A pharmaceutical plant moves palletised goods between its store, damp washing areas and cold rooms, and between floors by goods lift. The work runs all shift and ties up trained drivers. The plant wants a driverless pallet stacker: it picks a pallet up, carries it, takes the lift and sets the pallet on a rack beam or conveyor. People share its aisles, so it must see them and stop. Floors may not be cut or marked for guidance. Staff must be able to stop it, read its state and move it by hand control. When it breaks down, a fitter must be able to lower its load and tow it.

The truck docks itself at the plant's 24 V, 60 A charging stations. These press two contacts, one 40 mm above the other and centred 500 mm above the floor, against its right side as seen looking along the forks. It must also charge by cable.

This is a middle-priced product: cost matters, but less than uptime. Processes and suppliers are open.

| Item | Target or limit |
|---|---|
| Volume | 150 a year |
| Payload | 1,400 kg, centred 600 mm from the fork heel |
| Pallets | 1,000 × 1,200 mm, three runners, open underneath, openings 100 mm high |
| Lift height, top of forks | at least 1,450 mm |
| Lift speed, full load | at least 100 mm/s |
| Goods lift doorway | 1,200 mm wide, 2,000 mm high |
| Step at the lift sill | up to 10 mm |
| Length | at most 1,900 mm |
| Mass without load | at most 800 kg |
| Turning radius | at most 1,400 mm |
| Speed on long runs | at least 1.3 m/s empty, 1.0 m/s laden |
| Running time | 8 h |
| Surroundings | damp, down to 2 °C |
| Safety | ISO 3691-4 |

## Design

**What 1,400 kg asks of an 800 kg truck**

The load weighs 13.7 kN, and its moment at the fork heel is 13.7 × 0.6 = 8.2 kN m. A counterbalanced truck would need its own centre of mass 1,400 × 0.6 / 800 = 1.05 m behind the heel, even with the front axle right at the heel. With 1,150 mm forks, the length limit leaves a body of 750 mm. So the load must stand between wheels.

The pallets are open underneath, so two fixed legs can go in with the forks. Each fork is an inverted channel that nests over its leg. The load rollers pivot 660 mm from the heel, 60 mm beyond the load centre. The load therefore presses the drive wheel down by 13.7 × 60 / 1,000 = 0.8 kN instead of lifting it.

**Getting under the doorway**

A single mast is simpler, but the carriage's upper rollers run 475 mm above the fork tops. At 1,450 mm of lift the rails would reach 1,450 + 475 + 48 = 1,973 mm. An 80 mm navigation lidar that looks over them would pass 2,000 mm. I choose two stages, one pair of rolled channels running inside the other. Lowered, the moving mast ends at 1,590 mm and the lidar's top at 1,925 mm. The lidar reads the building itself, so the floor stays untouched.

Two rams push the inner mast 755 mm, and two leaf chains double that at the forks, from 90 to 1,600 mm. With about 125 kg of carriage and 100 kg of inner mast, the rams carry 2 × 1,525 × 9.81 + 1,000 = 30.9 kN. Two 40 mm bores have 2,513 mm², so the pressure is 12.3 MPa, under a 15 MPa relief valve. A 9 l/min pump moves the rams at 60 mm/s and the forks at 119 mm/s, before leakage. Each chain carries 7.5 kN against a breaking load of 48.9 kN, a factor of 6.5.

The payload bends each mast channel with 13.7 × 0.72 / 2 = 4.9 kN m, which is 73 MPa in the 120 × 45 × 12 mm section.

**Forks 70 mm deep**

The opening is 100 mm high, so the lowered forks stop at 90 mm and start 20 mm above the floor. Each takes 4.1 kN m at its heel. A plain 6 mm channel would see about 265 MPa at its lower edge. Two ribs of 12 × 52 mm inside its walls bring that to 106 MPa, and still pass the leg jaws at 10 mm.

The heel weld is the critical joint. Its nominal stress is near 75 MPa, but the load crowds into the channel's bends, where I estimate about twice that. The channel is therefore bevelled and welded through, and the weld's cap runs out over 25 mm and is ground smooth.

Behind the heel, the 25 mm carriage plate is notched for the leg. Ribs and a bridge on its rear carry the moment past the notch.

**Rollers, sills and grip**

Only 84 mm is free under the fork top, so the rollers are 80 mm across. One per leg would carry 7.3 kN and could drop into the lift's gap. Two on a rocker, 110 mm apart, halve the load. The rocker tilts 11°, which puts one roller 21 mm above the other, and a window in the fork's top leaves the raised one room.

**One wheel that drives and steers**

Two fixed drive wheels steered by speed difference would have to stand on the load rollers' axis, where there is no room. A single steered wheel 1,000 mm ahead of that axis can turn ±90°, so the truck pivots between its legs. Sprung casters beside it press with only 250 N each and leave it its grip.

The motor turns 3,000 rpm through 24:1 onto a 230 mm wheel, which gives 1.5 m/s. Laden, rolling at 2% takes 48 N m, and 0.3 m/s² takes 73 N m more. The drive gives 105 N m rated and 260 N m peak. The spring-applied brake gives 10 × 24 / 0.115 = 2.1 kN, a tenth of the laden weight. The wheel's grip, forks first on a dry floor, is about 2.3 kN. Gear losses, at an efficiency of 0.92, raise the brake's pull to 2.27 kN, so it may lock the wheel: it must be set lower, and the stopping distance worked out again.

Scrubbing the 75 mm wide tyre on the spot takes about 0.6 × 5,800 × 0.075 / 4 = 65 N m. The 400 W servo gives 1.27 × 40 × 5 × 0.8 = 203 N m through its reducer and a 110:22 gear pair. A slewing bearing carries the drive. Its seat and the reducer's bore are machined in the deck in one set-up, because they set the gears' distance.

**Seeing people**

Two safety scanners at the lower front corners look ahead, and back along the sides through slits under the flanks. A third looks along the forks through an arch in the carriage plate. The truck travels with its fork tops at 300 mm, so that a pallet's runners hang 53 mm over the third scanner's plane. Every stop also stops the mast: a shut-off valve sits in series with the lowering valve, and either holds the load alone.

**Making 150 a year**

Casting dies, or an injection mould for a cover a metre tall, would be spread over too few trucks. Frame, carriage and forks are laser-cut plate, sawn bar and channel, welded and powder-coated: S355 for what carries the load, mostly S235 for the body. Pins are turned C45, hardened and ground. Cover and console are vacuum-formed ABS, which asks for 3° of draft and generous radii. Their screws clamp steel sleeves in oversize holes. The cover slips 1 mm each way there, enough for about 35 K of warming over the 420 mm from its middle screw.

Drives, pump, battery, scanners, casters and bearings are bought. Mast, pulley and slewing bearings are sealed, against the damp.

**Leads that turn and leads that rise**

The drive's leads rise through an eye on the steering axis, so steering twists them and hardly pulls. The carriage's sensor cable runs over a third pulley on the inner mast, and a spring keeps it taut.

**Assembly and repair**

The welded chassis first takes rockers, bumper, casters and scanners, then the power panel and the pump. The drive unit goes in from below as one piece, then the steering servo and wheel. The rams follow, then the mast with its carriage from above, then pulleys and chains. The control panel, battery, head beam, chain shield, console and cover close it. The wheel comes off 30 mm sideways and then down, with the drive in place. With the cover off, a knob on the pump lowers the load and two screws release the brake. A towing eye must still be added.

**Check against the brief**

- **Payload:** stresses are as above; proof load to be tested. Fully raised, I estimate it tips at about 6°, sideways, as the sprung casters give way first.
- **Pallets:** met, 90 mm in 100 mm, and 95 mm over the weld cap at the heel.
- **Lift height:** met, 1,600 mm.
- **Racks and conveyors:** the legs stay on the floor, 80 mm high and reaching 785 mm from the heel, so there must be room for them underneath; the plant has yet to confirm it.
- **Lift speed:** about 115 mm/s by calculation; to be tested.
- **Doorway:** met, 894 mm wide and 1,925 mm high; a 1,000 mm wide pallet leaves 100 mm on each side.
- **Length:** met, 1,713 mm.
- **Mass:** 724 kg estimated; to be weighed.
- **Turning radius:** met, about 1,250 mm over the bumper.
- **Speed:** 1.5 m/s empty and 1.2 m/s laden, met body first. Missed forks first, where grip under braking limits it to 0.6 m/s. The computer turns the truck round before a long run, where the aisle has room. Elsewhere the miss stays open: the plant must name those runs, and make room to turn there or accept 0.6 m/s.
- **Sill:** the rockers allow 10 mm, but from rest two rollers would need 7.3 × 26.5 / 30 = 6.4 kN, more than the grip. The truck must cross rolling; to be tested. At 0.6 m/s it brings 2,124 × 0.6² / 2 = 382 J, and raising the rollers' 14.6 kN by 10 mm takes 146 J. Stopped against the sill, it backs off and takes a fresh run.
- **Running time:** 24 × 180 / 8 = 540 W on average; to be tested on the plant's routes.
- **Damp and 2 °C:** to be tested.
- **Charging:** contacts at 500 mm on the right and a cable socket, met; docking by itself to be tested.
- **Staff:** three stop buttons, a 7-inch screen and a signal lamp, met; the hand control has its socket, but isn't in the model yet.
- **Volume:** the processes suit 150 a year.
- **Cost:** not costed.
- **ISO 3691-4:** to be assessed.

Four weak spots remain, to be settled before release:

- On a wet floor the wheel can slide when braking forks first. The scanner fields must be set to stopping distances measured on the plant's wettest floor, so the truck will stop for people further off.
- Through the 149 mm between console and head beam a hand would reach the chains, so a 3 mm steel shield closes the gap. Four screws hold it to the lifting eyes, and it comes off upward. Over the beam, up through the 91 mm between beam and shield, and from the forks' side the chains stay in reach, so the mast moves only while the scanner fields round the body are clear, or under the hand control's enabling switch. The switch guards only the hand that holds it, and its holder must keep others away. That isn't enough: the 91 mm gap needs a cover, and the ways over the beam and from the forks' side need a safeguard for bystanders.
- While the forks rise to travel height, their heels hide much of the rear view, so speed is held to 0.3 m/s. That can still hit someone, so, except to enter a pallet, the safety controller bars driving forks first until they are up, a wait of 210 / 115 = 1.8 s. At pallet entry the risk remains: the fork tips need a contact edge, or the plant must keep people out of the pick-up places.
- The fork heels, the carriage notch (about 200 MPa by estimate) and the flank slits need strain gauges and a fatigue test.

design.py (build123d, millimetres) builds the pieces and their assembly, and ends with product, the parts list, where each made piece names the folder of its shop programs. Its other words: bodies: what moves as one, the first standing still; joins: how the copies of a body hold; joints: a tree, each at 0 in the pose drawn; stops: copies that meet at the end of a range; couples: gears, screws, belts and cables; rolls: how it runs on the floor; cables: drawn only; order: each copy with the way it comes from, and how far; show: about six seconds of the product at work; along: threaded on before the wire is fixed; carries: the load of its use; yearly: how many are made in a year; spec: the ratings, loads, sizes and flows of such a product; drives: what moves each axis; tools: tool points with their payload; unit: two parts of one bought reducer or screw. Part 1 of 5:

FILE: design.py
"""Autonomous pallet stacker, 1400 kg. x runs across, y along the forks from their heel, z up."""

import functools
from math import atan2, cos, degrees, pi, radians, sin, tan

from build123d import *


SIDES = (-1, 1)
PITCH = {3: 0.5, 4: 0.7, 5: 0.8, 6: 1, 8: 1.25, 10: 1.5, 12: 1.75}
CLEAR = {3: 3.4, 4: 4.5, 5: 5.5, 6: 6.6, 8: 9, 10: 11, 12: 13.5}
CLINCH_HOLE = 8.75  # M6 self-clinching nut
LEAD_IN, GRIP = 0.5, 0.03  # chamfer and interference of what is pressed in
PILOT_PLAY, SUNK_HEAD = 0.06, 13.44  # play of a centring spigot; head of an ISO 10642 M6 screw
PAYLOAD, LOAD_CENTRE = 1400, 600

# Forks, for the 100 mm openings of 1000 x 1200 pallets on three runners
FORK_L, FORK_W, FORK_H, FORK_T, FORK_X, FORK_TOP, FORK_BEND = 1150, 180, 70, 6, 250, 90, 10
FORK_LOW = FORK_TOP - FORK_H
TIP_L, TIP_R, TIP_H, TIP_T, TIP_EDGE, TAPER_L = 150, 74, 54, 20, 12, 150  # the tip's seam lies where the channel still fits the mill, and is ground flush
WINDOW_Y, WINDOW_L, WINDOW_W, WINDOW_R = 640, 210, 105, 12
RIB_T, RIB_H, RIB_L, RIB_END, RIB_LEAD_IN = 12, 52, 850, 25, 4  # stiffeners inside the forks
RIB_BEVEL, LEG_BEVEL = 5, 20  # weld bevels of 45 degrees, on both faces
FORK_BEVEL = 5  # the heel is welded through, from a root face of 1; the weld's cap, 5 high, runs out over 25 along the fork and is ground smooth with both its toes
TUBE_D, TUBE_T, TUBE_Y = 10, 2, (110, 950)  # a tube on each inner rib carries the tip sensor's lead
TUBE_X, TUBE_Z = FORK_X - FORK_W / 2 + FORK_T + RIB_T - TUBE_D / 2, FORK_LOW + RIB_H + TUBE_D / 2
LIFT_HEIGHT, TRAVEL_HEIGHT = 1600, 300  # at travel height a pallet's runners hang 53 over the rear scanner's plane
STROKE, TRAVEL_STROKE = ((height - FORK_TOP) / 2 for height in (LIFT_HEIGHT, TRAVEL_HEIGHT))
EYE_D, TIP_EYE_Z = 18, 53  # M18 x 1 sensors

# Legs and tandem load rollers
LOAD_Y, LOAD_D, LOAD_W, TANDEM = 660, 80, 70, 110  # beyond the load centre, so that the load adds to the drive wheel's grip
LEG_W, LEG_H, LEG_LOW, LEG_END = 100, 60, 20, LOAD_Y - 110
LEG_TOP = LEG_LOW + LEG_H
JAW_T, JAW_Y, JAW_NOSE, TOE_T, TOE_H = 12, (LOAD_Y - 240, LOAD_Y + 125), 20, 20, 36  # the fork ribs pass the jaws at 10
ROLL_PIN, ROLL_PIN_AT = (5, 36), (LEG_W + JAW_T) / 2  # ISO 8752; it holds a pivot flush with its jaws
PIN_D, PIN_PLAY, SPACER_D, SPACER_T = 20, 0.02, 26, 3
PIN_GROOVE, PIN_CLIP, PIN_SLOT, PIN_FLOAT, PIN_END = 19, 1.2, 1.3, 0.3, 4  # DIN 471 20
BEARING_D, BEARING_W, BEARING_GRIP = 47, 14, 0.015  # ball bearing 6204 in a seat M6
ROCKER_T, ROCKER_H, ROCKER_L, BUSH_D, BUSH_FLANGE = 10, 38, 146, 23, 1.5
ROCKER_X = LOAD_W / 2 + SPACER_T
ROCK, ROCK_FLANK, ROCK_T, ROCK_LAND = 11, (25, 50), 10, 4  # at 11 degrees one roller stands 21 above the other, as on a lift's sill

# Mast: rolled channels, one pair rolling inside the other
RAIL_H, RAIL_W, RAIL_T, RAIL_GAP = 120, 45, 12, 3
MAST_X, MAST_Y, MAST_TOP = 350, -120, 1516
INNER_X, INNER_Y, INNER_Z = MAST_X - RAIL_W - RAIL_GAP, -112, (90, 1545)
MAST_FRONT, MAST_BACK = MAST_Y - RAIL_H / 2, MAST_Y + RAIL_H / 2
HEAD_W, EYE_W, EYE_T, EYE_TOP, EYE_HOLE = 756, 56, 12, 1638, 22
EYE_TAIL = (36, 156)  # laps the outer rail down to the crown, and carries the chain shield
SHIELD_W, SHIELD_T, SHIELD_Z, SHIELD_SCREW_X, SHIELD_SCREW_Z = 692, 3, (1358, 1590), MAST_X - 12, (1390, 1480)
RAIL_PLATE, RAIL_PLATE_Z, RAIL_SCREWS = (110, 140, 6), 1355, [(-160, 1300), (-160, 1345)]
TIE_T, TIE_Z = 12, (160, 280)
ROLLER_D, ROLLER_BORE, ROLLER_W = 95, 35, 25
STUB_SPIGOT, STUB_PLAY, STUB_DEEP, STUB_D, STUB_STEP, STUB_L = 25, 0.1, 11, 45, 4, 33
CLIP_GROOVE, CLIP_T, CLIP_SLOT = 33, 1.5, 1.6  # DIN 471 35
PAD_D, PAD_L, PAD_GRIP, PAD_DEEP, PAD_EDGE, PAD_HOLE = 25, 9, 0.1, 8.5, 2, 5
PAD_SHIM = (17, 24, 2)  # DIN 988 shims, 0 to 4 thick, set the play against each web to 0.5
MAST_STUB_Z, CARRIAGE_STUB_Z = (140, 690), (145, 565)

# Carriage
APRON_W, APRON_T, APRON_TOP, APRON_CUT, APRON_WAIST = 796, 25, 430, 50, (346, 130, 250)
LEG_NOTCH = ((112, FORK_TOP - FORK_T, 10), (128, 38, 6))  # width, top and corner; the wider foot passes a lead
SIGHT, VIEW, VIEW_Z = (220, 175), (220, 90), 260  # the rear scanner's arch and an opening in the carriage plate
CHEEK_T, CHEEK_Y, CHEEK_Z = 15, -148, (90, 605)
CHEEK_X = INNER_X - RAIL_W - RAIL_GAP
HEEL_T, HEEL_DEEP, HEEL_TOP, BRIDGE = 25, 31, 250, (20, 40)
LUG_T, LUG_Z, LUG_W, LUG_DEEP = 20, 290, 54, 41
PALLET_EYE, JUNCTION_Z, JUNCTION_PITCH = (135, 115), 355, 100  # level with a pallet's deck

# Rams, pulleys and chains
RAM_X, RAM_Y, RAM_D, RAM_BORE, ROD_D, RAM_TOP, RAM_SPIGOT, PORT_Z = 210, -105, 50, 40, 30, 1200, (20, 15), 110
RAM_COUNTERBORE, RAM_PLAY, ROD_SEAT = (18, 14), 2.5, (13, 24, 8)  # the barrels follow the mast's lean, and the rods bear on DIN 6319 seats
CABLE_X, PULLEY_Z, PULLEY_D, PULLEY_ROOT, PULLEY_GROOVE, CHAIN_D = -100, 1478, 116, 95, 23, 15
RING_T, RING_GROOVE, RING_SLOT = 1.75, 49.5, 1.85  # DIN 472 47
PULLEY_BEARING_W, PULLEY_W = 20.6, 43  # ball bearing 3204
CHAIN_R = (PULLEY_ROOT + CHAIN_D) / 2
YOKE_T, YOKE_W, YOKE_Z, YOKE_GAP, FOOT_T = 12, 70, 1400, 49.6, 20
BRACKET_Z, BRACKET_T, BRACKET_SCREWS, BRACKET_STOP = 1110, 20, (-25, 25), (24, 30, 6)
BRACKET_EAR = 28  # holds the outer screw's blind thread; the carriage's cheek passes it at 4
CENTRE_HOLE = 2.5  # depth of a 60 degree centre
ANCHOR_M, ANCHOR_L, ANCHOR_D, ANCHOR_HEAD = 12, 90, 24, 32
TAKE_UP, THREAD_END = 25, 3  # a chain's two anchors take up 3 % of its length
ANCHOR_SLOT, ANCHOR_TOOTH, ANCHOR_PIN, CHAIN_PITCH = (5.2, 16), 2.3, 6, 15.875  # clevis for leaf chain BL534
ANCHOR_EYE, SLOT_PITCH = ANCHOR_HEAD - CHAIN_D / 2, ANCHOR_SLOT[0] + ANCHOR_TOOTH
WIRE_AT, WIRE_PITCH, WIRE_Y, WIRE_H = (100, -143), 80, -128, 70  # draw-wire encoder on the sill
WIRE_LUG, WIRE_LUG_Z = (24, 8), 350

# The carriage's sensor cable runs over the third pulley, under a keeper. A spring holds it taut, and a bight below the grip feeds it 50 as the chains stretch
LOOP_D, LOOP_X, LOOP_Z, BIGHT_Z, KEEPER = 7, -44, 1222, 1120, (36, 40, 6)
LOOP_Y = RAM_Y - (PULLEY_ROOT + LOOP_D) / 2
SPRING_D, SPRING_WIRE, SPRING_FREE, SPRING_L, SPRING_Z = 14, 1.2, 86, 160, 1066  # 0.2 N/mm: 15 N as fitted, 25 N at the end of the bight
HOOK_HOLE, HOOK_EDGE, HOOK_T, GRIP_L, GRIP_OFFSET = 5, 3, 3, 80, 14
SPRING_POST = (CABLE_X - GRIP_OFFSET, SPRING_Z - HOOK_HOLE / 2)

# Body
DRAFT = 3
COVER_X, COVER_FRONT, COVER_EDGE, COVER_BACK, COVER_T = 381, -497, -352, -240, 5
COVER_Z, WING_Z, COVER_R, SHOULDER_R, WING_R = (275, 1277), 1213, 55, 42, 24
LIP_OUT, LIP_H, LIP_R, LIP_BLEND = 9, 34, 14, 8
COVER_NOTCH, BLOCK_NOTCH, BLOCK_NOTCH_Y = 590, (-35, 170), -430  # room under the console for leads and contact blocks
COVER_SCREW_Y, COVER_SCREW_Z = -372, (350, 770, 1180)
SLIP_HOLE, SLEEVE_D, COLLAR_D, COLLAR_T = 10, 8, 16, 1.5  # screws clamp steel sleeves, under whose collars the ABS slides as it warms
WALL_T, WALL_TOP = 8, 1255
WALL_Y = MAST_FRONT - WALL_T
FLANK_T, FLANK_FRONT, FLANK_TOP, EAR_Y, EAR_TOP = 5, -400, 1225, -237, 1262
SLIT_END, SLIT_TOP = -215, 205  # the front scanners look back along the sides under the flanks
SLIT_R = 40  # the flanks brace the mast, so each slit ends in a quarter circle
CROWN, CROWN_W, CROWN_T, CAP_T = (50, 100), 704, 3, 3
FASCIA_T, FASCIA_Y, FASCIA_R, FASCIA_Z, FASCIA_CORNER, TONGUE_W = 3, -492, 47, (238, 292), 10, 430
PLATE, PLATE_T, PLATE_Z, PLATE_SCREW = (262, 108), 2, 284, (105, 250)
SKIRT_X, SKIRT_CORNER, SKIRT_NOSE, SKIRT_R, SKIRT_BOW, SKIRT_T, SKIRT_LOW = 415, -498, -545, 80, 2200, 4, 32
BASE_T, BASE_TOP, BASE_EDGE = 12, 165, 8
BASE_Z = BASE_TOP - BASE_T
LEDGE_OUT, LEDGE_T, LEDGE_Z = 13, 8, 104
BUMPER_OUT, BUMPER_Z, BUMPER_R = 32, (32, 96), 20
BUMPER_SCREWS, BUMPER_LEAD = (-240, -380), -212
DECK_T, DECK_Z, DECK_FRONT, DECK_NOSE, DECK_SHOULDER = 15, 325, -487, 320, -385
DECK_TOP = DECK_Z + DECK_T
DECK_NOTCH = (245, -372)  # the front scanners lift out through it
SHELF_T, SHELF_Z, SHELF_FRONT, SHELF_WINDOW, SPLIT_X, SPLIT_T = 8, 700, -435, (370, 90), 180, 6
WAY_X, WAY_DEEP, LEFT_WAY = (195, 335), 50, (-260, -190)  # cable ways along the bulkhead

# Console, measured from the rear edge of the cover's top
DESK_X, DESK_L, DESK_H, DESK_NOSE, DESK_FLAT, DESK_LEAN, DESK_R, DESK_T = 326, 222, 78, 22, 75, 12, 16, 4
SCREEN_X, SCREEN, SCREEN_CUT, SCREEN_SCREWS = -185, (196, 122), (168, 104, 6), (182, 90)
WELL, WELL_AT, WELL_SLOPE, WELL_FLARE, WELL_R = (206, 146), (-140, 37), 17, 30, 8
FILM = 0.06  # paint under what is screwed to the console
BUTTON_HOLE, BUTTON_NOTCH = 22.5, 3.2  # 22 mm panel controls to IEC 60947-5-1, with the notch that stops them turning
CONTACT_BLOCK, NECK_L, NECK_CLIP = (30, 40, 40), 22, (21, 16, 18)
STOP_AT, KEY_AT, START_AT, RESET_AT, FLANK_STOP = (0, 68), (135, 112), (135, 48), (250, 108), (-92, 27)
DESK_SCREW_X, DESK_SCREW_Y, DESK_LUG = (-45, 215), -24, (40, 45, 5)

# Head beam
BEAM_X, BEAM_Y, BEAM_Z, BEAM_T, BEAM_BEND = 380, (-410, -286), (1504, 1590), 3, 3
HUMP_FOOT, HUMP_X, HUMP_Z, SLOT, SLOT_Z = 168, 95, 1668, (8, 46), 1600
BEAM_MID, BEAM_IN = sum(BEAM_Y) / 2, BEAM_Y[1] - BEAM_Y[0] - 2 * BEAM_T
FLOOR_T, BATTEN, BATTEN_X, BATTEN_PITCH = 2, (20, 6), (-355, -130, 130, 355), 80
SEAT_T, SEAT_W, SEAT_Y, ARM, ARM_END, ARM_SCREWS = 12, 50, (-275, -58), 30, -196, (-260, -215)
POST_D, POST_T, POST_PLATE, POST_FLANGE, POST_SCREWS = 50, 3, 6, (110, 96), (86, 72)
LIDAR_D, LIDAR_Z, LIDAR_PCD = 110, (1845, 1925), 88
COUPLING, COUPLING_X, COUPLING_Z = (15, 40), -34, 1728
LAMP_X, LAMP_D, LAMP_H, LAMP_PCD = 255, 72, 130, 50
RADIO_X, RADIO, RADIO_PITCH, AERIAL_L, AERIAL_LEAN = -250, (150, 104, 34), 100, 185, 19
HARNESS_X, HARNESS_Z, GLAND_X, GROMMET_HOLE, GROMMET_BORE = -322, 1534, -73, 25, 11.5

# Drive and steering
DRIVE_Y, WHEEL_D, WHEEL_W, WHEEL_PCD, SWING_R = -340, 230, 75, 90, 150
GEARBOX_TOP, GEARBOX_D, HELICAL, BEVEL, LAYSHAFT_X = 270, 266, 4, 6, 70
MODULE, RING_TEETH, PINION_TEETH, GEAR_T, RING_BORE, BACKLASH = 2.5, 110, 22, 20, 200, 0.2
PINION_X, PINION_HUB, PINION_L, KEY_W = -MODULE * (RING_TEETH + PINION_TEETH) / 2, 40, 45, 6
SLEW_D, SLEW_RACE, SLEW_BORE, SLEW_H, OUTER_PCD, INNER_PCD, SLEW_BOLTS = 260, 216, 176, 30, 238, 196, 8
SLEW_RISE, SLEW_PILOT, PILOT_H = 5, 220, 3  # the inner ring is centred in the deck, the outer ring on the gear
END_WASHER = (28, 4)
REDUCER_W, REDUCER_PILOT, REDUCER_PCD, REDUCER_H, REDUCER_RATIO = 90, 80, 100, 115, 40
SERVO_W, SERVO_PCD, SERVO_H = 60, 70, 125
MOTOR_D, MOTOR_H, MOTOR_FLANGE, MOTOR_PCD, BRAKE_D, BRAKE_H, BRAKE_PCD, ENCODER_PITCH = 136, 235, 172, 154, 110, 45, 90, 68
SPLINE_D, SPLINE_PLAY, SPLINE_L = 16, 0.08, 20  # DIN 5480 16 x 0.8 on both ends of the motor's shaft, a sliding fit, greased in the gearbox and dry in the brake
BRAKE_HUB = (1, 16)  # from and to, over the motor's end face: the brake's disc floats on its spline
MOTOR_PILOT = (110, 100)  # outside and bore of the spigot that centres the motor on the gearbox's input
STEER, DOG_AT, DOG_R, DOG_LIMIT = 90, 315, 143, 100  # a dog on the slewing ring trips its switches past the working range, and then meets a stop pin
STOP_R, DOG_STOP, DOG_PIN = 141, 110, 16
DOG_OUT, DOG_W, DOG_T, DOG_PITCH, DOG_SWITCH = 147, 36, 20, 18, 8
CASTER_AT, CASTER_D, CASTER_TRAIL, CASTER_PLATE, CASTER_HOLES, SHIM_T = (275, -335), 100, 40, (135, 110), (105, 80), 3
GUARD_Z, GUARD_T, GUARD_BORE = 240, 3, 286
# The drive's leads rise through an eye on the steering axis, so that steering twists them and pulls none, and run in a bow to a clamp under the shelf
GUIDE_T, GUIDE_W, GUIDE_SPACER, GUIDE_HOLE, GUIDE_BORE, GUIDE_SCREWS = 3, 60, 55, 38, 32, (40, -424)
GUIDE_Z = SHELF_Z - GUIDE_SPACER - GUIDE_T
LEAD_CLAMP, CLAMP_AT, CLAMP_BORE, CLAMP_PITCH, CLAMP_PLATE, BOW_X = (30, 59, 42), (-190, -403), 28, 40, 2, 75  # DIN 3015, group 4

# Supply and controls
BATTERY, BATTERY_AT, BATTERY_HOLES = (470, 220, 270), (-85, -320), (498, 140)
PUMP_AT, PUMP_Z, PUMP_SCREWS = (275, -335), 655, 82
PANEL_T, PANEL_GAP, PANEL_SPACER = 6, 20, 14
PANEL_Y = WALL_Y - PANEL_GAP - PANEL_T
POWER_PANEL, CONTROL_PANEL = ((-365, 174), (395, 690)), ((-355, 225), (990, 1200))
POWER_SCREWS = [(-290, 405), (-290, 596), (60, 405), (160, 677)]
CONTROL_SCREWS = [(x, z) for x in (-290, 140) for z in (1002, 1188)]
BOARD, BOARD_T, BOARD_AT, BOARD_HOLES, BOARD_GAP = (130, 90), 1.6, (140, 1110), (120, 80), 10
SCANNER_D, SCANNER_H, SCANNER_BASE, SCAN_PLANE, SCANNER_CAP = 80, 95, 45, 67, 68  # the size of a Hokuyo UAM-05LP
SCANNER_FOOT, SCANNER_THREAD, SCANNER_PLUG, SCANNER_PLAY = (40, 48), 12, (44, 0, 30), 3
SCANNER_AT, FRONT_SCAN_Z, SCANNER_WAY, REAR_SCANNER_Y, SCANNER_COUNTERBORE = (319, -442), 183, (312, -352), -105, (10, 30)
SCANNER_Z = FRONT_SCAN_Z + SCAN_PLANE
SCANNER_PAD_T, SCANNER_LAP, LEVEL_SIDE, LEVEL_BACK, LEVEL_EAR = 5, 2, (8, 56), 60, 18
LEVEL_SPRING = (6.2, 12.5, SCANNER_Z - GUARD_Z - GUARD_T)  # stacks of disc springs, 8.5 free; three screws tilt a pad against them by 1 degree each way
NICHE, NICHE_AT, NICHE_ANGLE = (336, GUARD_Z - BASE_TOP, 3), (292, -338), 62
CHARGE_AT, CHARGE, CHARGE_HOLES, CHARGE_WINDOW = (-268, 500), (140, 100, 10), (120, 80), (96, 72)
CONTACT, CONTACT_PITCH, CONTACT_SCREWS, CONTACT_SLEEVE = (96, 26, 6), 40, 68, (14, 12)
SOCKET_AT, SOCKET, SOCKET_FLANGE, SOCKET_PITCH, SOCKET_POLES = (-300, 933), (30, 50, 40), (44, 84, 4), 68, 20  # for charging by cable
PENDANT_AT, PENDANT_L = (-235, SOCKET_AT[1]), 25  # for the hand control
FAN_AT, FAN, FAN_PITCH = (-290, 1100), (92, 25), 82.5
MAST_SWITCH_X, MAST_SWITCH_Z, SENSOR_HOLES = 240, (TIE_Z[0] + TRAVEL_STROKE, TIE_Z[1] + STROKE - 15), [(160, 135), (160, 100)]
SENSE_GAP, DOG_GAP = 2, 1  # the switches are inductive, and are set by their threads to half their range
HOSE_Y, LOW_WAY = -226, (318, BUMPER_LEAD)
GUARD_WAYS = [(s * x, y) for x, y in ((RAM_X, HOSE_Y), SCANNER_WAY) for s in SIDES] + [LOW_WAY]
# Each unit on a panel: middle (x, z), size (w, h, depth), screw size. The power units come out past the drive, beside it or over it.
POWER_UNITS = {"Traction controller": ((-290, 503), (150, 170, 52), 5), "Steering driver": ((128, 478), (90, 140, 40), 4), "Converter": ((-2, 645), (110, 80, 32), 4),
               "Main fuse": ((-251, 668), (120, 36, 26), 4), "Pump fuse": ((-273, 622), (120, 36, 26), 4), "Steering fuse": ((128, 572), (80, 32, 26), 4),
               "Main contactor": ((-125, 645), (120, 80, 60), 5), "Pump contactor": ((103, 645), (80, 70, 50), 5)}
CONTROL_UNITS = {"Computer": ((-262, 1115), (170, 120, 55), 4), "Safety controller": ((-105, 1130), (120, 130, 70), 4), "Network switch": ((12, 1140), (94, 70, 32), 4),
                 "Fuse block": ((-105, 1030), (120, 44, 34), 4), "Sounder": ((12, 1040), (80, 60, 30), 4)}


# ---------------------------------------------------------------- frames and features

OVER = Rot(180, 0, 0)


def level(z):
    """A plate that lies flat on z."""
    return Pos(0, 0, z)


def across(y):
    """A plate drawn in x and z, with its back on y."""
    return Plane.XZ.offset(-y).location


def along(x):
    """A plate drawn in y and z, from x to the right."""
    return Plane.YZ.offset(x).location


def facing(at, way, x=None):
    """A place whose z points that way."""
    return Plane(at, x_dir=x or ((0, 1, 0) if abs(way[0]) > 0.9 else (1, 0, 0)), z_dir=way).location


def flank_x(y, inset=0):
    """Half the body's width at y: its sides lean in by the cover's draft."""
    return COVER_X - inset / cos(radians(DRAFT)) + (y - COVER_EDGE) * tan(radians(DRAFT))


def inside_x(y):
    """Half the width between the flanks."""
    return flank_x(y, COVER_T + FLANK_T)


def flank(side, inset):
    """The plane of a side, drawn in y and z; its normal points to the right."""
    return Pos(side * flank_x(0), 0, 0) * Rot(0, 0, -side * DRAFT) * along(-side * inset)


def spot(place, *at):
    return tuple((place * Pos(*at)).position)


def grid(w, h, at=(0, 0)):
    return [(at[0] + i * w / 2, at[1] + j * h / 2) for i in SIDES for j in SIDES]


def pair(w, at=(0, 0)):
    return [(at[0] + i * w / 2, at[1]) for i in SIDES]


def polar(r, angle, at=(0, 0)):
    return (at[0] + r * cos(radians(angle)), at[1] + r * sin(radians(angle)))


def circle(pcd, count, start=0, at=(0, 0)):
    return [polar(pcd / 2, start + 360 * k / count, at) for k in range(count)]


def span(x, y, r=0, mode=Mode.ADD):
    """A rectangle in the open sketch, between two x and two y."""
    with Locations((sum(x) / 2, sum(y) / 2)):
        size = abs(x[1] - x[0]), abs(y[1] - y[0])
        RectangleRounded(*size, r, mode=mode) if r else Rectangle(*size, mode=mode)


def outline(*corners, mode=Mode.ADD):
    """A polygon in the open sketch."""
    turning = sum(a[0] * b[1] - a[1] * b[0] for a, b in zip(corners, corners[1:] + corners[:1]))
    Polygon(*(corners if turning > 0 else corners[::-1]), align=None, mode=mode)


def mirrored(*half):
    """The corners of an outline that is symmetric about x = 0."""
    return [*half, *((-x, y) for x, y in half[::-1] if x)]


def holes(d, spots, place=Location(), depth=None):
    """Holes in the open part, through or so deep under the plane of place."""
    with Locations(*(place * Pos(*p) for p in spots)):
        Hole(d / 2, depth)


def seats(d, spots, depth, place=Location(), blind=False):
    """Holes for fits, so deep above the plane of place, with a lead-in at each mouth."""
    r, c = d / 2, LEAD_IN
    far = [(r, depth)] if blind else [(r, depth - c), (r + c, depth)]
    hole = Solid.revolve(turned((0, 0), (r + c, 0), (r, c), *far, (0, depth)).face(), 360, Axis.Z)
    add([place * Pos(*p) * hole for p in spots], mode=Mode.SUBTRACT)


def tapped(m, spots, place, depth):
    """Blind threads, drilled three pitches deeper."""
    holes(m, spots, place, depth)
    holes(round(m - PITCH[m] + 0.001, 1), spots, place, depth + 3 * PITCH[m])


def block(x, y, z, r=0, mode=Mode.ADD):
    """A box in the open part, with its upright edges rounded by r."""
    box = Solid.make_box(x[1] - x[0], y[1] - y[0], z[1] - z[0], Plane((x[0], y[0], z[0])))
    add(box.fillet(r, box.edges().filter_by(Axis.Z)) if r else box, mode=mode)


def boss(d, z, spots=((0, 0),), place=Location(), edge=0, mode=Mode.ADD):
    """Cylinders in the open part, between two z of place."""
    solid = Solid.make_cylinder(d / 2, z[1] - z[0], Plane.XY.offset(z[0]))
    solid = solid.chamfer(edge, None, solid.edges().filter_by(GeomType.CIRCLE)) if edge else solid
    add([place * Pos(*p) * solid for p in spots], mode=mode)


def upper_rim(part):
    """The edges of the top face but its rear one."""
    return part.faces().sort_by(Axis.Z)[-1].edges().sort_by(Axis.Y)[:-1]


def both(size):
    return (-size / 2, size / 2)


def sunk_holes(spots, place):
    """Holes for countersunk M6 screws in the open part."""
    with Locations(*(place * Pos(*p) for p in spots)):
        CounterSinkHole(CLEAR[6] / 2, SUNK_HEAD / 2, counter_sink_angle=90)


def strip(line, t):
    """The section of sheet t thick about its middle line."""
    with BuildSketch() as section:
        trace(line, line_width=t)
    return section.sketch


def bent_line(corners, radius):
    with BuildLine() as line:
        FilletPolyline(*corners, radius=radius)
    return line.wire()


def turned(*corners):
    """A half section through (radius, z), to revolve about z."""
    with BuildSketch(Plane.XZ) as section:
        outline(*corners)
    return section.sketch


def channel():
    """The mast's section: back on y = 0, flanges toward +y."""
    with BuildSketch() as section:
        span(both(RAIL_H), (0, RAIL_W))
        span(both(RAIL_H - 2 * RAIL_T), (RAIL_T, RAIL_W), mode=Mode.SUBTRACT)
    return section.sketch


def gear(teeth):
    """Involute teeth of 20 degrees with round roots, with a tooth on +x."""
    pitch_r = MODULE * teeth / 2
    base_r, tip_r, root_r = pitch_r * cos(radians(20)), pitch_r + MODULE, pitch_r - 1.25 * MODULE
    involute = lambda r: (roll := max((r / base_r) ** 2 - 1, 0) ** 0.5) - atan2(roll, 1)
    half = lambda r: degrees((pi * MODULE / 2 - BACKLASH / 2) / (2 * pitch_r) + involute(pitch_r) - involute(r))
    foot_r = max(base_r, root_r)
    radii = (foot_r, (foot_r + tip_r) / 2 - (MODULE / 4 if base_r > root_r else 0), tip_r)
    step = 360 / teeth
    tooth = [Edge.make_three_point_arc(*(polar(r, s * half(r)) for r in radii)) for s in SIDES]
    tooth += [Edge.make_line(polar(tip_r, -half(tip_r)), polar(tip_r, half(tip_r))), Edge.make_line(polar(root_r, half(foot_r)), polar(root_r, step - half(foot_r)))]
    tooth += [Edge.make_line(polar(root_r, s * half(foot_r)), polar(foot_r, s * half(foot_r))) for s in SIDES if foot_r > root_r]
    face = Face(Wire([edge.rotate(Axis.Z, k * step) for k in range(teeth) for edge in tooth]))
    return face.fillet_2d(0.38 * MODULE, [v for v in face.vertices() if Vector(v).length < root_r + 0.01])


def unit_holes(size, at=(0, 0)):
    """The fixing holes of a unit on a panel: four, or two on a small one."""
    return grid(size[0] - 14, size[1] - 14, at) if size[1] > 80 else pair(size[0] - 14, at)


# ---------------------------------------------------------------- chassis

SILL_THREADS = pair(WIRE_PITCH, (WIRE_AT[0], WIRE_AT[1] - MAST_Y))
SILL_HOLES, SILL_THREAD = grid(*SCANNER_FOOT[::-1], (0, REAR_SCANNER_Y - MAST_Y)), 10


def make_sill():
    """Solid cross bar that carries the legs, the mast and the rams."""
    rams, top = pair(2 * RAM_X, (0, RAM_Y - MAST_Y)), level(LEG_H)
    with BuildPart() as sill:
        with BuildSketch():
            Rectangle(2 * MAST_X, RAIL_H)
        extrude(amount=LEG_H)
        seats(RAM_SPIGOT[0], [(x, -y) for x, y in rams], RAM_SPIGOT[1] + 1, top * OVER, blind=True)
        holes(CLEAR[10], rams)
        holes(RAM_COUNTERBORE[0], rams, level(0), RAM_COUNTERBORE[1])
        holes(CLEAR[5], SILL_HOLES)
        holes(SCANNER_COUNTERBORE[0], SILL_HOLES, level(0), SCANNER_COUNTERBORE[1])
        tapped(4, SILL_THREADS, top, SILL_THREAD)
    return sill.part


def make_leg():
    """Bevelled above and below where it is welded to the sill."""
    with BuildPart() as leg:
        with BuildSketch():
            span(both(LEG_W), (0, LEG_END - MAST_BACK))
        extrude(amount=LEG_H)
        chamfer(leg.edges().filter_by(Axis.X).group_by(Axis.Y)[0], LEG_BEVEL)
    return leg.part


def make_leg_jaw():
    """One of the two plates that hold a rocker; drawn about the pivot."""
    (y0, y1), low, top = (y - LOAD_Y for y in JAW_Y), LEG_LOW - LOAD_D / 2, LEG_TOP - LOAD_D / 2
    with BuildPart() as jaw:
        with BuildSketch():
            outline((y0, low), (y1 - 2 * JAW_NOSE, low), (y1, low + JAW_NOSE), (y1, top), (y0, top))
        extrude(amount=JAW_T)
        seats(PIN_D, [(0, 0)], JAW_T)
        holes(ROLL_PIN[0], [(0, JAW_T / 2)], across(0))
    return jaw.part


def make_rocker_stop():
    """Welded inside a jaw, over the rocker, which lies against its flanks at the ends of its swing."""
    near, far = ((y, ROCKER_H / 2 / cos(radians(ROCK)) + y * tan(radians(ROCK))) for y in ROCK_FLANK)
    with BuildPart() as stop:
        with BuildSketch():
            outline(*mirrored(near, far, (far[0], LEG_TOP - ROCK_LAND - LOAD_D / 2)))
        extrude(amount=ROCK_T)
    return stop.part


def make_leg_toe():
    with BuildPart() as toe:
        with BuildSketch():
            Rectangle(LEG_W, TOE_H)
        extrude(amount=TOE_T)
    return toe.part


def make_outer_rail():
    with BuildPart() as rail:
        extrude(channel(), amount=MAST_TOP - LEG_TOP)
        holes(8, [(s * (y - MAST_Y), z - LEG_TOP) for y, z in RAIL_SCREWS for s in SIDES], across(0), RAIL_T)  # one rail serves both sides
    return rail.part


def make_rail_plate():
    """Lies on the outside of an outer rail, beside the crown."""
    with BuildPart() as plate:
        with BuildSketch():
            with Locations((MAST_Y, RAIL_PLATE_Z)):
                RectangleRounded(*RAIL_PLATE[:2], 6)
        extrude(amount=RAIL_PLATE[2])
        holes(CLEAR[8], RAIL_SCREWS)
    return plate.part


def make_lifting_eye():
    """Stands on the front flange of an outer rail; drawn from the rail's upper outer corner."""
    (w, lap), top = EYE_TAIL, EYE_TOP - MAST_TOP
    with BuildPart() as eye:
        with BuildSketch() as blank:
            outline((-w, -lap), (0, -lap), (0, 0), (EYE_W, top - EYE_W), (EYE_W, top), (0, top), (0, top - EYE_W), (-w, top - EYE_W - w))
            fillet(blank.vertices().group_by(Axis.Y)[-1], 12)
        extrude(amount=EYE_T)
        holes(EYE_HOLE, [(EYE_W / 2, top - EYE_W / 2)])
        holes(6, [(SHIELD_SCREW_X - MAST_X, z - MAST_TOP) for z in SHIELD_SCREW_Z])
    return eye.part


SHIELD_SPOTS = [(s * SHIELD_SCREW_X, z) for s in SIDES for z in SHIELD_SCREW_Z]


def make_chain_shield():
    """Keeps hands off the chains between console and head beam"""
    with BuildPart() as shield:
        with BuildSketch():
            span(both(SHIELD_W), SHIELD_Z, 6)
        extrude(amount=SHIELD_T)
        holes(CLEAR[6], SHIELD_SPOTS)
    return shield.part


def make_beam_seat():
    with BuildPart() as seat:
        with BuildSketch():
            span(both(SEAT_W), SEAT_Y)
        extrude(amount=SEAT_T)
        holes(8, [((ARM - SEAT_W) / 2, y) for y in ARM_SCREWS])
    return seat.part


def make_bulkhead():
    """The wall between body and mast."""
    with BuildPart() as wall:
        with BuildSketch():
            outline(*mirrored((MAST_X, LEG_LOW), (SKIRT_X, SKIRT_LOW), (SKIRT_X, BASE_TOP), (inside_x(WALL_Y), BASE_TOP), (inside_x(WALL_Y), EAR_TOP),
                              (CROWN_W / 2, EAR_TOP), (CROWN_W / 2, WALL_TOP + CROWN[1] - 10)))
        extrude(amount=WALL_T)
        holes(30, pair(2 * RAM_X, (0, PORT_Z)))
        holes(6, POWER_SCREWS + CONTROL_SCREWS)
        holes(8, [SPRING_POST])
        holes(CLEAR[10], [(s * RAM_X + x, BRACKET_Z + BRACKET_T / 2) for s in SIDES for x in BRACKET_SCREWS])
        holes(12, [(MAST_SWITCH_X, z) for z in MAST_SWITCH_Z])
        holes(16, [(LOOP_X, LOOP_Z), *SENSOR_HOLES])
    return wall.part


def flank_blank():
    with BuildSketch() as blank:
        span((FLANK_FRONT, MAST_FRONT), (BASE_TOP, FLANK_TOP))
        span((EAR_Y, MAST_FRONT), (FLANK_TOP, EAR_TOP))
        span((COVER_FRONT, SLIT_END), (0, SLIT_TOP), SLIT_R, Mode.SUBTRACT)
    return blank.sketch


def make_left_flank():
    with BuildPart() as plate:
        extrude(flank_blank(), amount=FLANK_T)
        holes(5, [(COVER_SCREW_Y, z) for z in COVER_SCREW_Z])
    return plate.part


SOCKET_HOLES = [(0, y) for y in both(SOCKET_PITCH)]


def make_right_flank():
    with BuildPart() as plate:
        extrude(flank_blank(), amount=FLANK_T)
        with BuildSketch():  # fan grille, and the openings for the charging plate and socket
            for row, length in zip(range(-3, 4), (44, 68, 80, 84, 80, 68, 44)):
                with Locations((FAN_AT[0], FAN_AT[1] + 12 * row)):
                    SlotOverall(length, 6)
            with Locations(CHARGE_AT):
                RectangleRounded(*CHARGE_WINDOW, 8)
            with Locations(SOCKET_AT):
                RectangleRounded(SOCKET[0] + 1, SOCKET[1] + 1, 3)
        extrude(amount=FLANK_T, mode=Mode.SUBTRACT)
        holes(5, [(COVER_SCREW_Y, z) for z in COVER_SCREW_Z] + grid(*CHARGE_HOLES, CHARGE_AT))
        holes(5, SOCKET_HOLES, Pos(*SOCKET_AT))
        holes(BUTTON_HOLE, [PENDANT_AT])
        holes(CLEAR[4], grid(FAN_PITCH, FAN_PITCH, FAN_AT))
    return plate.part


SKIRT_ANGLE = degrees(atan2(SKIRT_CORNER - SKIRT_NOSE, SKIRT_X))


def skirt_line(out):
    """The skirt in plan, so far outside its face: two round corners and a bowed nose."""
    x, nose = SKIRT_X + out, SKIRT_NOSE - out / cos(radians(SKIRT_ANGLE))
    corner = nose + x * tan(radians(SKIRT_ANGLE))
    return bent_line([(-x, WALL_Y), (-x, corner), (0, nose), (x, corner), (x, WALL_Y)], (SKIRT_R + out, SKIRT_BOW + out, SKIRT_R + out))


def skirt_plan(out):
    line = skirt_line(out)
    return Face(Wire([*line.edges(), Edge.make_line(line @ 1, line @ 0)]))


def bumper_seats():
    """Where the bumper is screwed to the skirt; z points inward from the skirt's face."""
    z, x = sum(BUMPER_Z) / 2, 290
    y = SKIRT_NOSE + x * tan(radians(SKIRT_ANGLE))
    return [facing((s * SKIRT_X, at, z), (-s, 0, 0)) for s in SIDES for at in BUMPER_SCREWS] + [Pos(s * x, y, z) * Rot(0, 0, s * SKIRT_ANGLE) * Rot(-90, 0, 0) for s in SIDES]


def scanner_seats(z):
    """Over the front scanners, which hang upside down; x points inward, to their plugs and blind sectors."""
    return [Pos(s * SCANNER_AT[0], SCANNER_AT[1], z) * Rot(0, 0, 90 + s * 45) for s in SIDES]


def scanner_plan(out, back):
    """A scanner's outline, grown by out: round in front, and square behind."""
    r = SCANNER_D / 2 + out
    with BuildSketch() as plan:
        span((-r, back), both(2 * r))
        fillet(plan.vertices().group_by(Axis.X)[-1], 10 + out)
        span((-r, 0), both(2 * r), mode=Mode.SUBTRACT)
        Circle(r)
    return plan.sketch


SCANNER_HOLES, SCANNER_BACK = grid(*SCANNER_FOOT), SCANNER_PLUG[0] + SCANNER_PLAY
LEVEL_SPOTS = [*((LEVEL_SIDE[0], s * LEVEL_SIDE[1]) for s in SIDES), (LEVEL_BACK, 0)]


def make_scanner_pad():
    """Carries a front scanner over its opening in the guard, on three levelling screws"""
    with BuildPart() as pad:
        with BuildSketch():
            add(scanner_plan(SCANNER_PLAY + SCANNER_LAP, SCANNER_BACK + SCANNER_LAP))
            with Locations((LEVEL_SIDE[0], 0)):
                SlotCenterToCenter(2 * LEVEL_SIDE[1], LEVEL_EAR, rotation=90)
            SlotCenterPoint((LEVEL_BACK / 2, 0), (LEVEL_BACK, 0), LEVEL_EAR)
        extrude(amount=SCANNER_PAD_T)
        holes(CLEAR[5], SCANNER_HOLES)
        holes(CLEAR[6], LEVEL_SPOTS)
    return pad.part


CASTER_SPOTS = [p for at in pair(2 * CASTER_AT[0], (0, CASTER_AT[1])) for p in grid(*CASTER_HOLES, at)]


def make_base_plate():
    """The top of the skirt; the casters hang under it."""
    with BuildPart() as plate:
        extrude(skirt_plan(0), amount=BASE_T, dir=(0, 0, 1))
        fillet(upper_rim(plate), BASE_EDGE)
        with BuildSketch():  # room for the drive, and cable ways
            with Locations((0, DRIVE_Y)):
                Circle(SWING_R)
            span(both(2 * SWING_R), (DRIVE_Y, 0))
            for x in (WAY_X, LEFT_WAY):
                span(x, (WALL_Y - WAY_DEEP, 0), 10)
        extrude(amount=BASE_T, mode=Mode.SUBTRACT)
        holes(10, CASTER_SPOTS)
        holes(SCANNER_CAP + 4 * SCANNER_PLAY, pair(2 * SCANNER_AT[0], (0, SCANNER_AT[1])))  # the scanners' caps dip in, and water runs off
    return plate.part


def make_skirt():
    with BuildPart() as skirt:
        extrude(strip(skirt_line(-SKIRT_T / 2), SKIRT_T), amount=BASE_Z - SKIRT_LOW, dir=(0, 0, 1))
        for seat in bumper_seats():
            holes(CLEAR[6], [(0, 0)], level(-SKIRT_LOW) * seat, 2 * SKIRT_T)
        holes(10, [(BUMPER_LEAD, sum(BUMPER_Z) / 2 - SKIRT_LOW)], along(SKIRT_X), 2 * SKIRT_T)
    return skirt.part


def make_ledge():
    """The rail that shields the bumper from above."""
    with BuildPart() as ledge:
        with BuildSketch():
            add(skirt_plan(LEDGE_OUT))
            add(skirt_plan(0), mode=Mode.SUBTRACT)
        extrude(amount=LEDGE_T)
    return ledge.part


def fascia_line():
    y, inset = FASCIA_Y + FASCIA_T / 2, COVER_T + 1 + FASCIA_T / 2
    x, end, _ = spot(flank(1, inset), FLANK_FRONT, 0)
    return bent_line([(-x, end), (-flank_x(y, inset), y), (flank_x(y, inset), y), (x, end)], FASCIA_R + FASCIA_T / 2)


def make_fascia():
    """The wall under the cover, open at both corners for the scanners."""
    with BuildPart() as fascia:
        extrude(strip(fascia_line(), FASCIA_T), amount=FASCIA_Z[1] - BASE_TOP, dir=(0, 0, 1))
        with BuildSketch(Plane.XZ):
            for s in SIDES:
                span((s * TONGUE_W / 2, s * SKIRT_X), (-20, FASCIA_Z[0] - BASE_TOP), FASCIA_CORNER)
        extrude(amount=-SKIRT_NOSE, mode=Mode.SUBTRACT)
        holes(CLINCH_HOLE, pair(2 * PLATE_SCREW[0], (0, PLATE_SCREW[1] - BASE_TOP)), across(FASCIA_Y), 2 * FASCIA_T)
    return fascia.part


def make_niche_wall():
    """Shuts a scanner's corner off from the drive"""
    with BuildPart() as wall:
        with BuildSketch():
            span(both(NICHE[0]), (0, NICHE[1]))
        extrude(amount=NICHE[2])
    return wall.part


def make_guard():
    """Shuts the gears and the electrics off from fingers and from the floor's spray"""
    front = FASCIA_Y + FASCIA_T
    with BuildPart() as guard:
        with BuildSketch() as blank:
            outline(*mirrored((inside_x(front), front), (inside_x(WALL_Y), WALL_Y)))
            fillet(blank.vertices().group_by(Axis.Y)[0], FASCIA_R)
            opening = scanner_plan(SCANNER_PLAY, SCANNER_BACK)
            add([seat * opening for seat in scanner_seats(0)], mode=Mode.SUBTRACT)
        extrude(amount=GUARD_T)
        holes(GUARD_BORE, [(0, DRIVE_Y)])
        holes(GROMMET_HOLE, GUARD_WAYS)
        for seat in scanner_seats(0):
            holes(CLINCH_HOLE, LEVEL_SPOTS, seat)
    return guard.part


LIMIT_SPOTS = [polar(DOG_R, DOG_AT + a, (0, DRIVE_Y)) for a in (-DOG_LIMIT, 0, DOG_LIMIT)]

def make_deck():
    """Centres and carries the slewing bearing and the reducer, and so sets the gears' distance"""
    axis = (0, DRIVE_Y)
    with BuildPart() as deck:
        with BuildSketch():
            outline(*mirrored((DECK_NOSE / 2, DECK_FRONT), (inside_x(DECK_SHOULDER), DECK_SHOULDER), (inside_x(WALL_Y), WALL_Y)))
            for x in (WAY_X, LEFT_WAY):
                span(x, (WALL_Y - WAY_DEEP, 0), 10, Mode.SUBTRACT)
            for s in SIDES:
                span((s * DECK_NOTCH[0], s * SKIRT_X), (SKIRT_NOSE, DECK_NOTCH[1]), 20, Mode.SUBTRACT)
        extrude(amount=DECK_T)
        holes(SLEW_BORE, [axis])
        seats(SLEW_RACE, [axis], PILOT_H, blind=True)
        holes(CLEAR[8], circle(INNER_PCD, SLEW_BOLTS, 22.5, axis))
        holes(REDUCER_PILOT, [(PINION_X, DRIVE_Y)])
        holes(6, circle(REDUCER_PCD, 4, 45, (PINION_X, DRIVE_Y)))
        holes(DOG_SWITCH, LIMIT_SPOTS)
        seats(DOG_PIN - GRIP, [polar(STOP_R, DOG_AT + s * DOG_STOP, axis) for s in SIDES], DECK_T)
    return deck.part


def make_partition():
    """Between motor bay and pump bay"""
    with BuildPart() as wall:
        with BuildSketch():
            span((DECK_SHOULDER - 30, WALL_Y), (DECK_TOP, SHELF_Z))
            span((WALL_Y - WAY_DEEP - 10, 0), (0, DECK_TOP + WAY_DEEP), 10, Mode.SUBTRACT)
            span((DECK_SHOULDER + 10, WALL_Y - 40), (DECK_TOP + 90, PUMP_Z - 50), 20, Mode.SUBTRACT)
        extrude(amount=SPLIT_T)
        holes(CLEAR[10], pair(PUMP_SCREWS, (PUMP_AT[1], PUMP_Z)))
    return wall.part


GUIDE_SPOTS, CLAMP_HOLES = pair(GUIDE_SCREWS[0], (0, GUIDE_SCREWS[1])), [(0, y) for y in both(CLAMP_PITCH)]


def make_shelf():
    """Carries the battery, and under it the guide and clamp of the drive's leads"""
    with BuildPart() as shelf:
        with BuildSketch():
            right = SPLIT_X + SPLIT_T + 8
            outline((right, WALL_Y), (-inside_x(WALL_Y), WALL_Y), (-inside_x(FLANK_FRONT), FLANK_FRONT), (-inside_x(FLANK_FRONT) + 35, SHELF_FRONT), (right, SHELF_FRONT))
            with Locations(BATTERY_AT):
                RectangleRounded(*SHELF_WINDOW, 25, mode=Mode.SUBTRACT)
        extrude(amount=SHELF_T)
        holes(8, grid(*BATTERY_HOLES, BATTERY_AT))
        holes(6, GUIDE_SPOTS)
        holes(6, CLAMP_HOLES, Pos(*CLAMP_AT))
    return shelf.part


def make_lead_guide():
    """Holds the eye for the drive's leads on the steering axis"""
    with BuildPart() as guide:
        with BuildSketch():
            span(both(GUIDE_W), (SHELF_FRONT, DRIVE_Y + GUIDE_W / 2), 10)
        extrude(amount=GUIDE_T)
        holes(GUIDE_HOLE, [(0, DRIVE_Y)])
        holes(CLEAR[6], GUIDE_SPOTS)
    return guide.part


def make_crown():
    """The outer mast's upper cross tube, behind the console."""
    with BuildPart() as tube:
        with BuildSketch(Plane.YZ):
            RectangleRounded(*CROWN, 2 * CROWN_T)
            RectangleRounded(CROWN[0] - 2 * CROWN_T, CROWN[1] - 2 * CROWN_T, CROWN_T, mode=Mode.SUBTRACT)
        extrude(amount=CROWN_W / 2, both=True)
        holes(GROMMET_HOLE, [(HARNESS_X, 0)])
    return tube.part


def make_crown_cap():
    with BuildPart() as cap:
        with BuildSketch():
            RectangleRounded(*CROWN, 2 * CROWN_T)
        extrude(amount=CAP_T)
        holes(4, [(0, -CROWN[1] / 2 + 12)])  # vent for welding
    return cap.part


def make_corner_cap():
    """Roofs the gap between crown and flank"""
    x = CROWN_W / 2 + CAP_T
    with BuildPart() as cap:
        with BuildSketch():
            outline((x, EAR_Y), (inside_x(EAR_Y), EAR_Y), (inside_x(WALL_Y), WALL_Y), (x, WALL_Y))
        extrude(amount=CAP_T)
    return cap.part


def make_bracket_stop():
    """Takes a chain's pull off the screws of its bracket"""
    with BuildPart() as stop:
        with BuildSketch():
            span(both(BRACKET_STOP[0]), (0, BRACKET_STOP[1]))
        extrude(amount=BRACKET_STOP[2])
    return stop.part


def make_console_lug():
    """Reaches forward from the crown, under the console's top."""
    crown = (WALL_Y - CROWN[0] - COVER_BACK + (DESK_H - DESK_T - DESK_LUG[2]) * sin(radians(DRAFT))) / cos(radians(DRAFT))
    with BuildPart() as lug:
        with BuildSketch():
            span(both(DESK_LUG[0]), (crown - DESK_LUG[1], crown))
        extrude(amount=DESK_LUG[2])
        holes(5, [(0, DESK_SCREW_Y)])
    return lug.part


# ---------------------------------------------------------------- load rollers

def make_rocker_plate():
    with BuildPart() as plate:
        with BuildSketch():
            RectangleRounded(ROCKER_L, ROCKER_H, 12)
        extrude(amount=ROCKER_T)
        for s in SIDES:
            holes(5, [(0, ROCKER_T / 2)], along(s * ROCKER_L / 2), (ROCKER_L - TANDEM) / 2)
        seats(BUSH_D, [(0, 0)], ROCKER_T)  # H7, for a wrapped bush to ISO 3547
        seats(PIN_D, pair(TANDEM), ROCKER_T)
    return plate.part


def plain_pin(length):
    with BuildPart() as pin:
        Cylinder((PIN_D - PIN_PLAY) / 2, length)
        chamfer(pin.edges().filter_by(GeomType.CIRCLE), 1)
    return pin.part


def clipped_pin(grip):
    """Stands out of what it passes, with a circlip groove at each end."""
    z, root = grip / 2 + PIN_FLOAT, PIN_GROOVE / 2
    with BuildPart() as pin:
        add(plain_pin(round(grip + 2 * PIN_END)))
        for s in SIDES:
            revolve(turned((root, s * z), (PIN_D, s * z), (PIN_D, s * (z + PIN_SLOT)), (root, s * (z + PIN_SLOT))), Axis.Z, mode=Mode.SUBTRACT)
    return pin.part


PIVOT_L, AXLE_L, YOKE_GRIP = LEG_W + 2 * JAW_T, 2 * (ROCKER_X + ROCKER_T), YOKE_GAP + 2 * YOKE_T


def make_rocker_pivot():
    """Ends flush with the jaws, and is cross-drilled for its roll pin."""
    with BuildPart() as pivot:
        add(plain_pin(PIVOT_L))
        holes(ROLL_PIN[0], [(0, ROLL_PIN_AT)], across(0))
    return pivot.part


def make_roller_axle():
    return plain_pin(AXLE_L)


def make_pulley_pin():
    return clipped_pin(YOKE_GRIP)


def make_bearing_spacer():
    """Bears on the inner ring only."""
    with BuildPart() as spacer:
        with BuildSketch():
            Circle(SPACER_D / 2)
        extrude(amount=SPACER_T)
        holes(PIN_D + 0.5, [(0, 0)])
    return spacer.part


def make_caster_shim():
    with BuildPart() as shim:
        with BuildSketch():
            RectangleRounded(*CASTER_PLATE, 10)
        extrude(amount=SHIM_T)
        holes(CLEAR[10], grid(*CASTER_HOLES))
    return shim.part


# ---------------------------------------------------------------- inner mast and lift

def make_left_inner_rail():
    with BuildPart() as rail:
        extrude(channel(), amount=INNER_Z[1] - INNER_Z[0])
        seats(STUB_SPIGOT, [(INNER_Y - MAST_Y, z - INNER_Z[0]) for z in MAST_STUB_Z], RAIL_T, across(RAIL_T))
        holes(STUB_SPIGOT, [(INNER_Y - RAM_Y, PULLEY_Z - INNER_Z[0])], across(0), RAIL_T)  # the pulley's pin is drawn through here
    return rail.part


def make_right_inner_rail():
    with BuildPart() as rail:
        add(mirror(make_left_inner_rail(), Plane.YZ, mode=Mode.PRIVATE))
    return rail.part


def make_mast_head():
    """The inner mast's top tie, a length of the mast's channel."""
    with BuildPart() as head:
        extrude(channel(), amount=HEAD_W / 2, both=True)
        holes(22, [(RAM_Y - INNER_Y, s * RAM_X) for s in SIDES], across(0), RAIL_T)  # reach the rod screws
    return head.part


def make_mast_tie():
    """The inner mast's lower tie"""
    with BuildPart() as tie:
        with BuildSketch():
            span(both(2 * (INNER_X - RAIL_W)), TIE_Z)
        extrude(amount=TIE_T)
    return tie.part


def make_yoke_plate():
    """One side of a pulley's yoke, drawn about the pin."""
    with BuildPart() as plate:
        with BuildSketch():
            span(both(YOKE_W), (YOKE_Z - PULLEY_Z, INNER_Z[1] - PULLEY_Z))
        extrude(amount=YOKE_T)
        seats(PIN_D, [(0, 0)], YOKE_T)
    return plate.part


def make_cable_keeper():
    """Closes the gap over the sensor cable's pulley to 3"""
    with BuildPart() as keeper:
        with BuildSketch():
            Rectangle(*KEEPER[:2])
        extrude(amount=KEEPER[2])
    return keeper.part


def make_yoke_foot():
    with BuildPart() as foot:
        with BuildSketch():
            RectangleRounded(YOKE_GRIP + 10, YOKE_W, 4)
        extrude(amount=FOOT_T)
        holes(CLEAR[12], [(0, 0)])
    return foot.part


def make_roller_stub():
    """Welded into a rail or cheek."""
    groove = STUB_STEP + ROLLER_W
    with BuildPart() as stub:
        boss(STUB_SPIGOT - STUB_PLAY, (-STUB_DEEP, 1), edge=LEAD_IN)
        boss(ROLLER_BORE - PIN_PLAY, (1, STUB_L), edge=LEAD_IN)
        boss(STUB_D, (0, STUB_STEP))
        revolve(turned((CLIP_GROOVE / 2, groove), (STUB_D, groove), (STUB_D, groove + CLIP_SLOT), (CLIP_GROOVE / 2, groove + CLIP_SLOT)), Axis.Z, mode=Mode.SUBTRACT)
        seats(PAD_D, [(0, 0)], PAD_DEEP, level(STUB_L) * OVER, blind=True)
    return stub.part


def make_thrust_pad():
    """Takes the side load against the channel's web. It stands on shims, and a screw in its hole draws it out"""
    with BuildPart() as pad:
        with BuildSketch():
            Circle((PAD_D + PAD_GRIP) / 2)
        extrude(amount=PAD_L)
        chamfer(pad.edges().sort_by(Axis.Z)[-1], PAD_EDGE)
        chamfer(pad.edges().sort_by(Axis.Z)[0], LEAD_IN)
        holes(PAD_HOLE, [(0, 0)])
    return pad.part


def make_pulley():
    """Its two bearings stand against a circlip in the middle of the bore"""
    bore, rim, root, w, g, c = (BEARING_D - BEARING_GRIP) / 2, PULLEY_D / 2, PULLEY_ROOT / 2, PULLEY_W / 2, PULLEY_GROOVE / 2, LEAD_IN
    half = [(RING_GROOVE / 2, RING_SLOT / 2), (bore, RING_SLOT / 2), (bore, w - c), (bore + c, w), (rim - c, w), (rim, w - c), (rim, g), (root, g)]
    with BuildPart() as pulley:
        revolve(turned(*half, *((r, -z) for r, z in half[::-1])), Axis.Z)
    return pulley.part


def make_chain_bracket():
    """Anchors a chain and steadies a ram, about whose axis it is drawn"""
    wall, r = MAST_FRONT - RAM_Y, RAM_D / 2 + RAM_PLAY
    with BuildPart() as bracket:
        with BuildSketch():
            outline((-48, wall), (42, wall), (42, wall + BRACKET_EAR), (24, wall + BRACKET_EAR), (24, 35), (-30, 35), (-48, 17))
            Circle(r, mode=Mode.SUBTRACT)
            span((0, 50), (-r, r), mode=Mode.SUBTRACT)
        extrude(amount=BRACKET_T)
        holes(CLEAR[ANCHOR_M], [(0, -CHAIN_R)])
        tapped(10, [(x, BRACKET_T / 2) for x in BRACKET_SCREWS], across(wall), 20)
    return bracket.part


def make_chain_anchor():
    """A threaded clevis, drawn from under its head"""
    with BuildPart() as anchor:
        boss(ANCHOR_M, (-ANCHOR_L, 5), edge=1)
        boss(ANCHOR_D, (0, ANCHOR_HEAD))
        revolve(turned((0, -ANCHOR_L), (CENTRE_HOLE * tan(radians(30)), -ANCHOR_L), (0, CENTRE_HOLE - ANCHOR_L)), Axis.Z, mode=Mode.SUBTRACT)
        for x, _ in pair(SLOT_PITCH):
            block([x + v for v in both(ANCHOR_SLOT[0])], both(2 * ANCHOR_D), (ANCHOR_HEAD - ANCHOR_SLOT[1], ANCHOR_HEAD), mode=Mode.SUBTRACT)
        holes(ANCHOR_PIN, [(0, ANCHOR_EYE)], along(0), ANCHOR_D)
    return anchor.part


# ---------------------------------------------------------------- carriage and forks

def make_carriage_plate():
    with BuildPart() as plate:
        with BuildSketch():
            outline(*mirrored((APRON_WAIST[0], FORK_LOW), APRON_WAIST[:2], (APRON_W / 2, APRON_WAIST[2]), (APRON_W / 2, APRON_TOP - APRON_CUT), (APRON_W / 2 - APRON_CUT, APRON_TOP)))
            for w, top, corner in LEG_NOTCH:
                with Locations(*pair(2 * FORK_X)):
                    RectangleRounded(w, 2 * top, corner, mode=Mode.SUBTRACT)  # passes over the legs
            span(both(SIGHT[0]), both(2 * SIGHT[1]), 15, Mode.SUBTRACT)
            with Locations((0, VIEW_Z)):
                RectangleRounded(*VIEW, 15, mode=Mode.SUBTRACT)
        extrude(amount=APRON_T)
        holes(EYE_D, pair(2 * PALLET_EYE[0], (0, PALLET_EYE[1])))
        holes(5, pair(JUNCTION_PITCH, (CABLE_X, JUNCTION_Z)))
    return plate.part


def make_carriage_cheek():
    with BuildPart() as cheek:
        with BuildSketch():
            outline((CHEEK_Y, CHEEK_Z[0]), (-APRON_T, CHEEK_Z[0]), (-APRON_T, APRON_TOP), (-APRON_T - 50, CHEEK_Z[1]), (CHEEK_Y, CHEEK_Z[1]))
            span((-APRON_T - BRIDGE[0], 0), (0, CHEEK_Z[0] + BRIDGE[1]), mode=Mode.SUBTRACT)
        extrude(amount=CHEEK_T)
        seats(STUB_SPIGOT, [(INNER_Y, z) for z in CARRIAGE_STUB_Z], CHEEK_T)
    return cheek.part


def make_heel_rib():
    """Backs the carriage plate behind a fork's wall"""
    with BuildPart() as rib:
        with BuildSketch():
            outline((0, FORK_LOW), (0, HEEL_TOP), (-12, HEEL_TOP), (-HEEL_DEEP, FORK_TOP + 40), (-HEEL_DEEP, FORK_LOW))
        extrude(amount=HEEL_T)
    return rib.part


def make_heel_bridge():
    """Spans the notch over a leg, and leads the heel ribs' moment into the cheek"""
    with BuildPart() as bridge:
        with BuildSketch():
            span(both(FORK_W - 2 * HEEL_T), (-BRIDGE[0], 0))
        extrude(amount=BRIDGE[1])
    return bridge.part


def make_wire_lug():
    """Takes the end of the draw wire on the carriage"""
    with BuildPart() as lug:
        with BuildSketch():
            span(both(WIRE_LUG[0]), (WIRE_Y - WIRE_LUG[0] / 2, -APRON_T))
        extrude(amount=WIRE_LUG[1])
        holes(6, [(0, WIRE_Y)])
    return lug.part


def make_chain_lug():
    """Holds a chain anchor on the carriage"""
    with BuildPart() as lug:
        with BuildSketch():
            span((CHEEK_X - CHEEK_T - RAM_X - LUG_W, CHEEK_X - CHEEK_T - RAM_X), (-APRON_T - LUG_DEEP, -APRON_T))
        extrude(amount=LUG_T)
        holes(CLEAR[ANCHOR_M], [(0, RAM_Y + CHAIN_R)])
    return lug.part


def fork_line():
    x, y = (FORK_W - FORK_T) / 2, FORK_H - FORK_T / 2
    return bent_line([(-x, 0), (-x, y), (x, y), (x, 0)], FORK_BEND + FORK_T / 2)


def make_fork():
    """A pressed channel, along z from the heel, which is bevelled outside for its weld."""
    end = FORK_L - TIP_L
    with BuildPart() as fork:
        extrude(strip(fork_line(), FORK_T), amount=end, dir=(0, 0, 1))
        chamfer(fork.edges().group_by(Axis.Z)[0].sort_by(Axis.Y)[-1], FORK_BEVEL)
        with BuildSketch(Plane.XZ.offset(-FORK_H)):
            with Locations((0, WINDOW_Y)):
                RectangleRounded(WINDOW_W, WINDOW_L, WINDOW_R)
        extrude(amount=FORK_T, mode=Mode.SUBTRACT)
        with BuildSketch(Plane.YZ):
            outline((0, end - TAPER_L), (FORK_H - TIP_H, end), (0, end))
        extrude(amount=FORK_W, both=True, mode=Mode.SUBTRACT)
    return fork.part


def rib_blank():
    with BuildSketch() as blank:
        outline((0, 0), (LOAD_Y, 0), (RIB_L, RIB_H - RIB_END), (RIB_L, RIB_H), (0, RIB_H))
    return blank.sketch
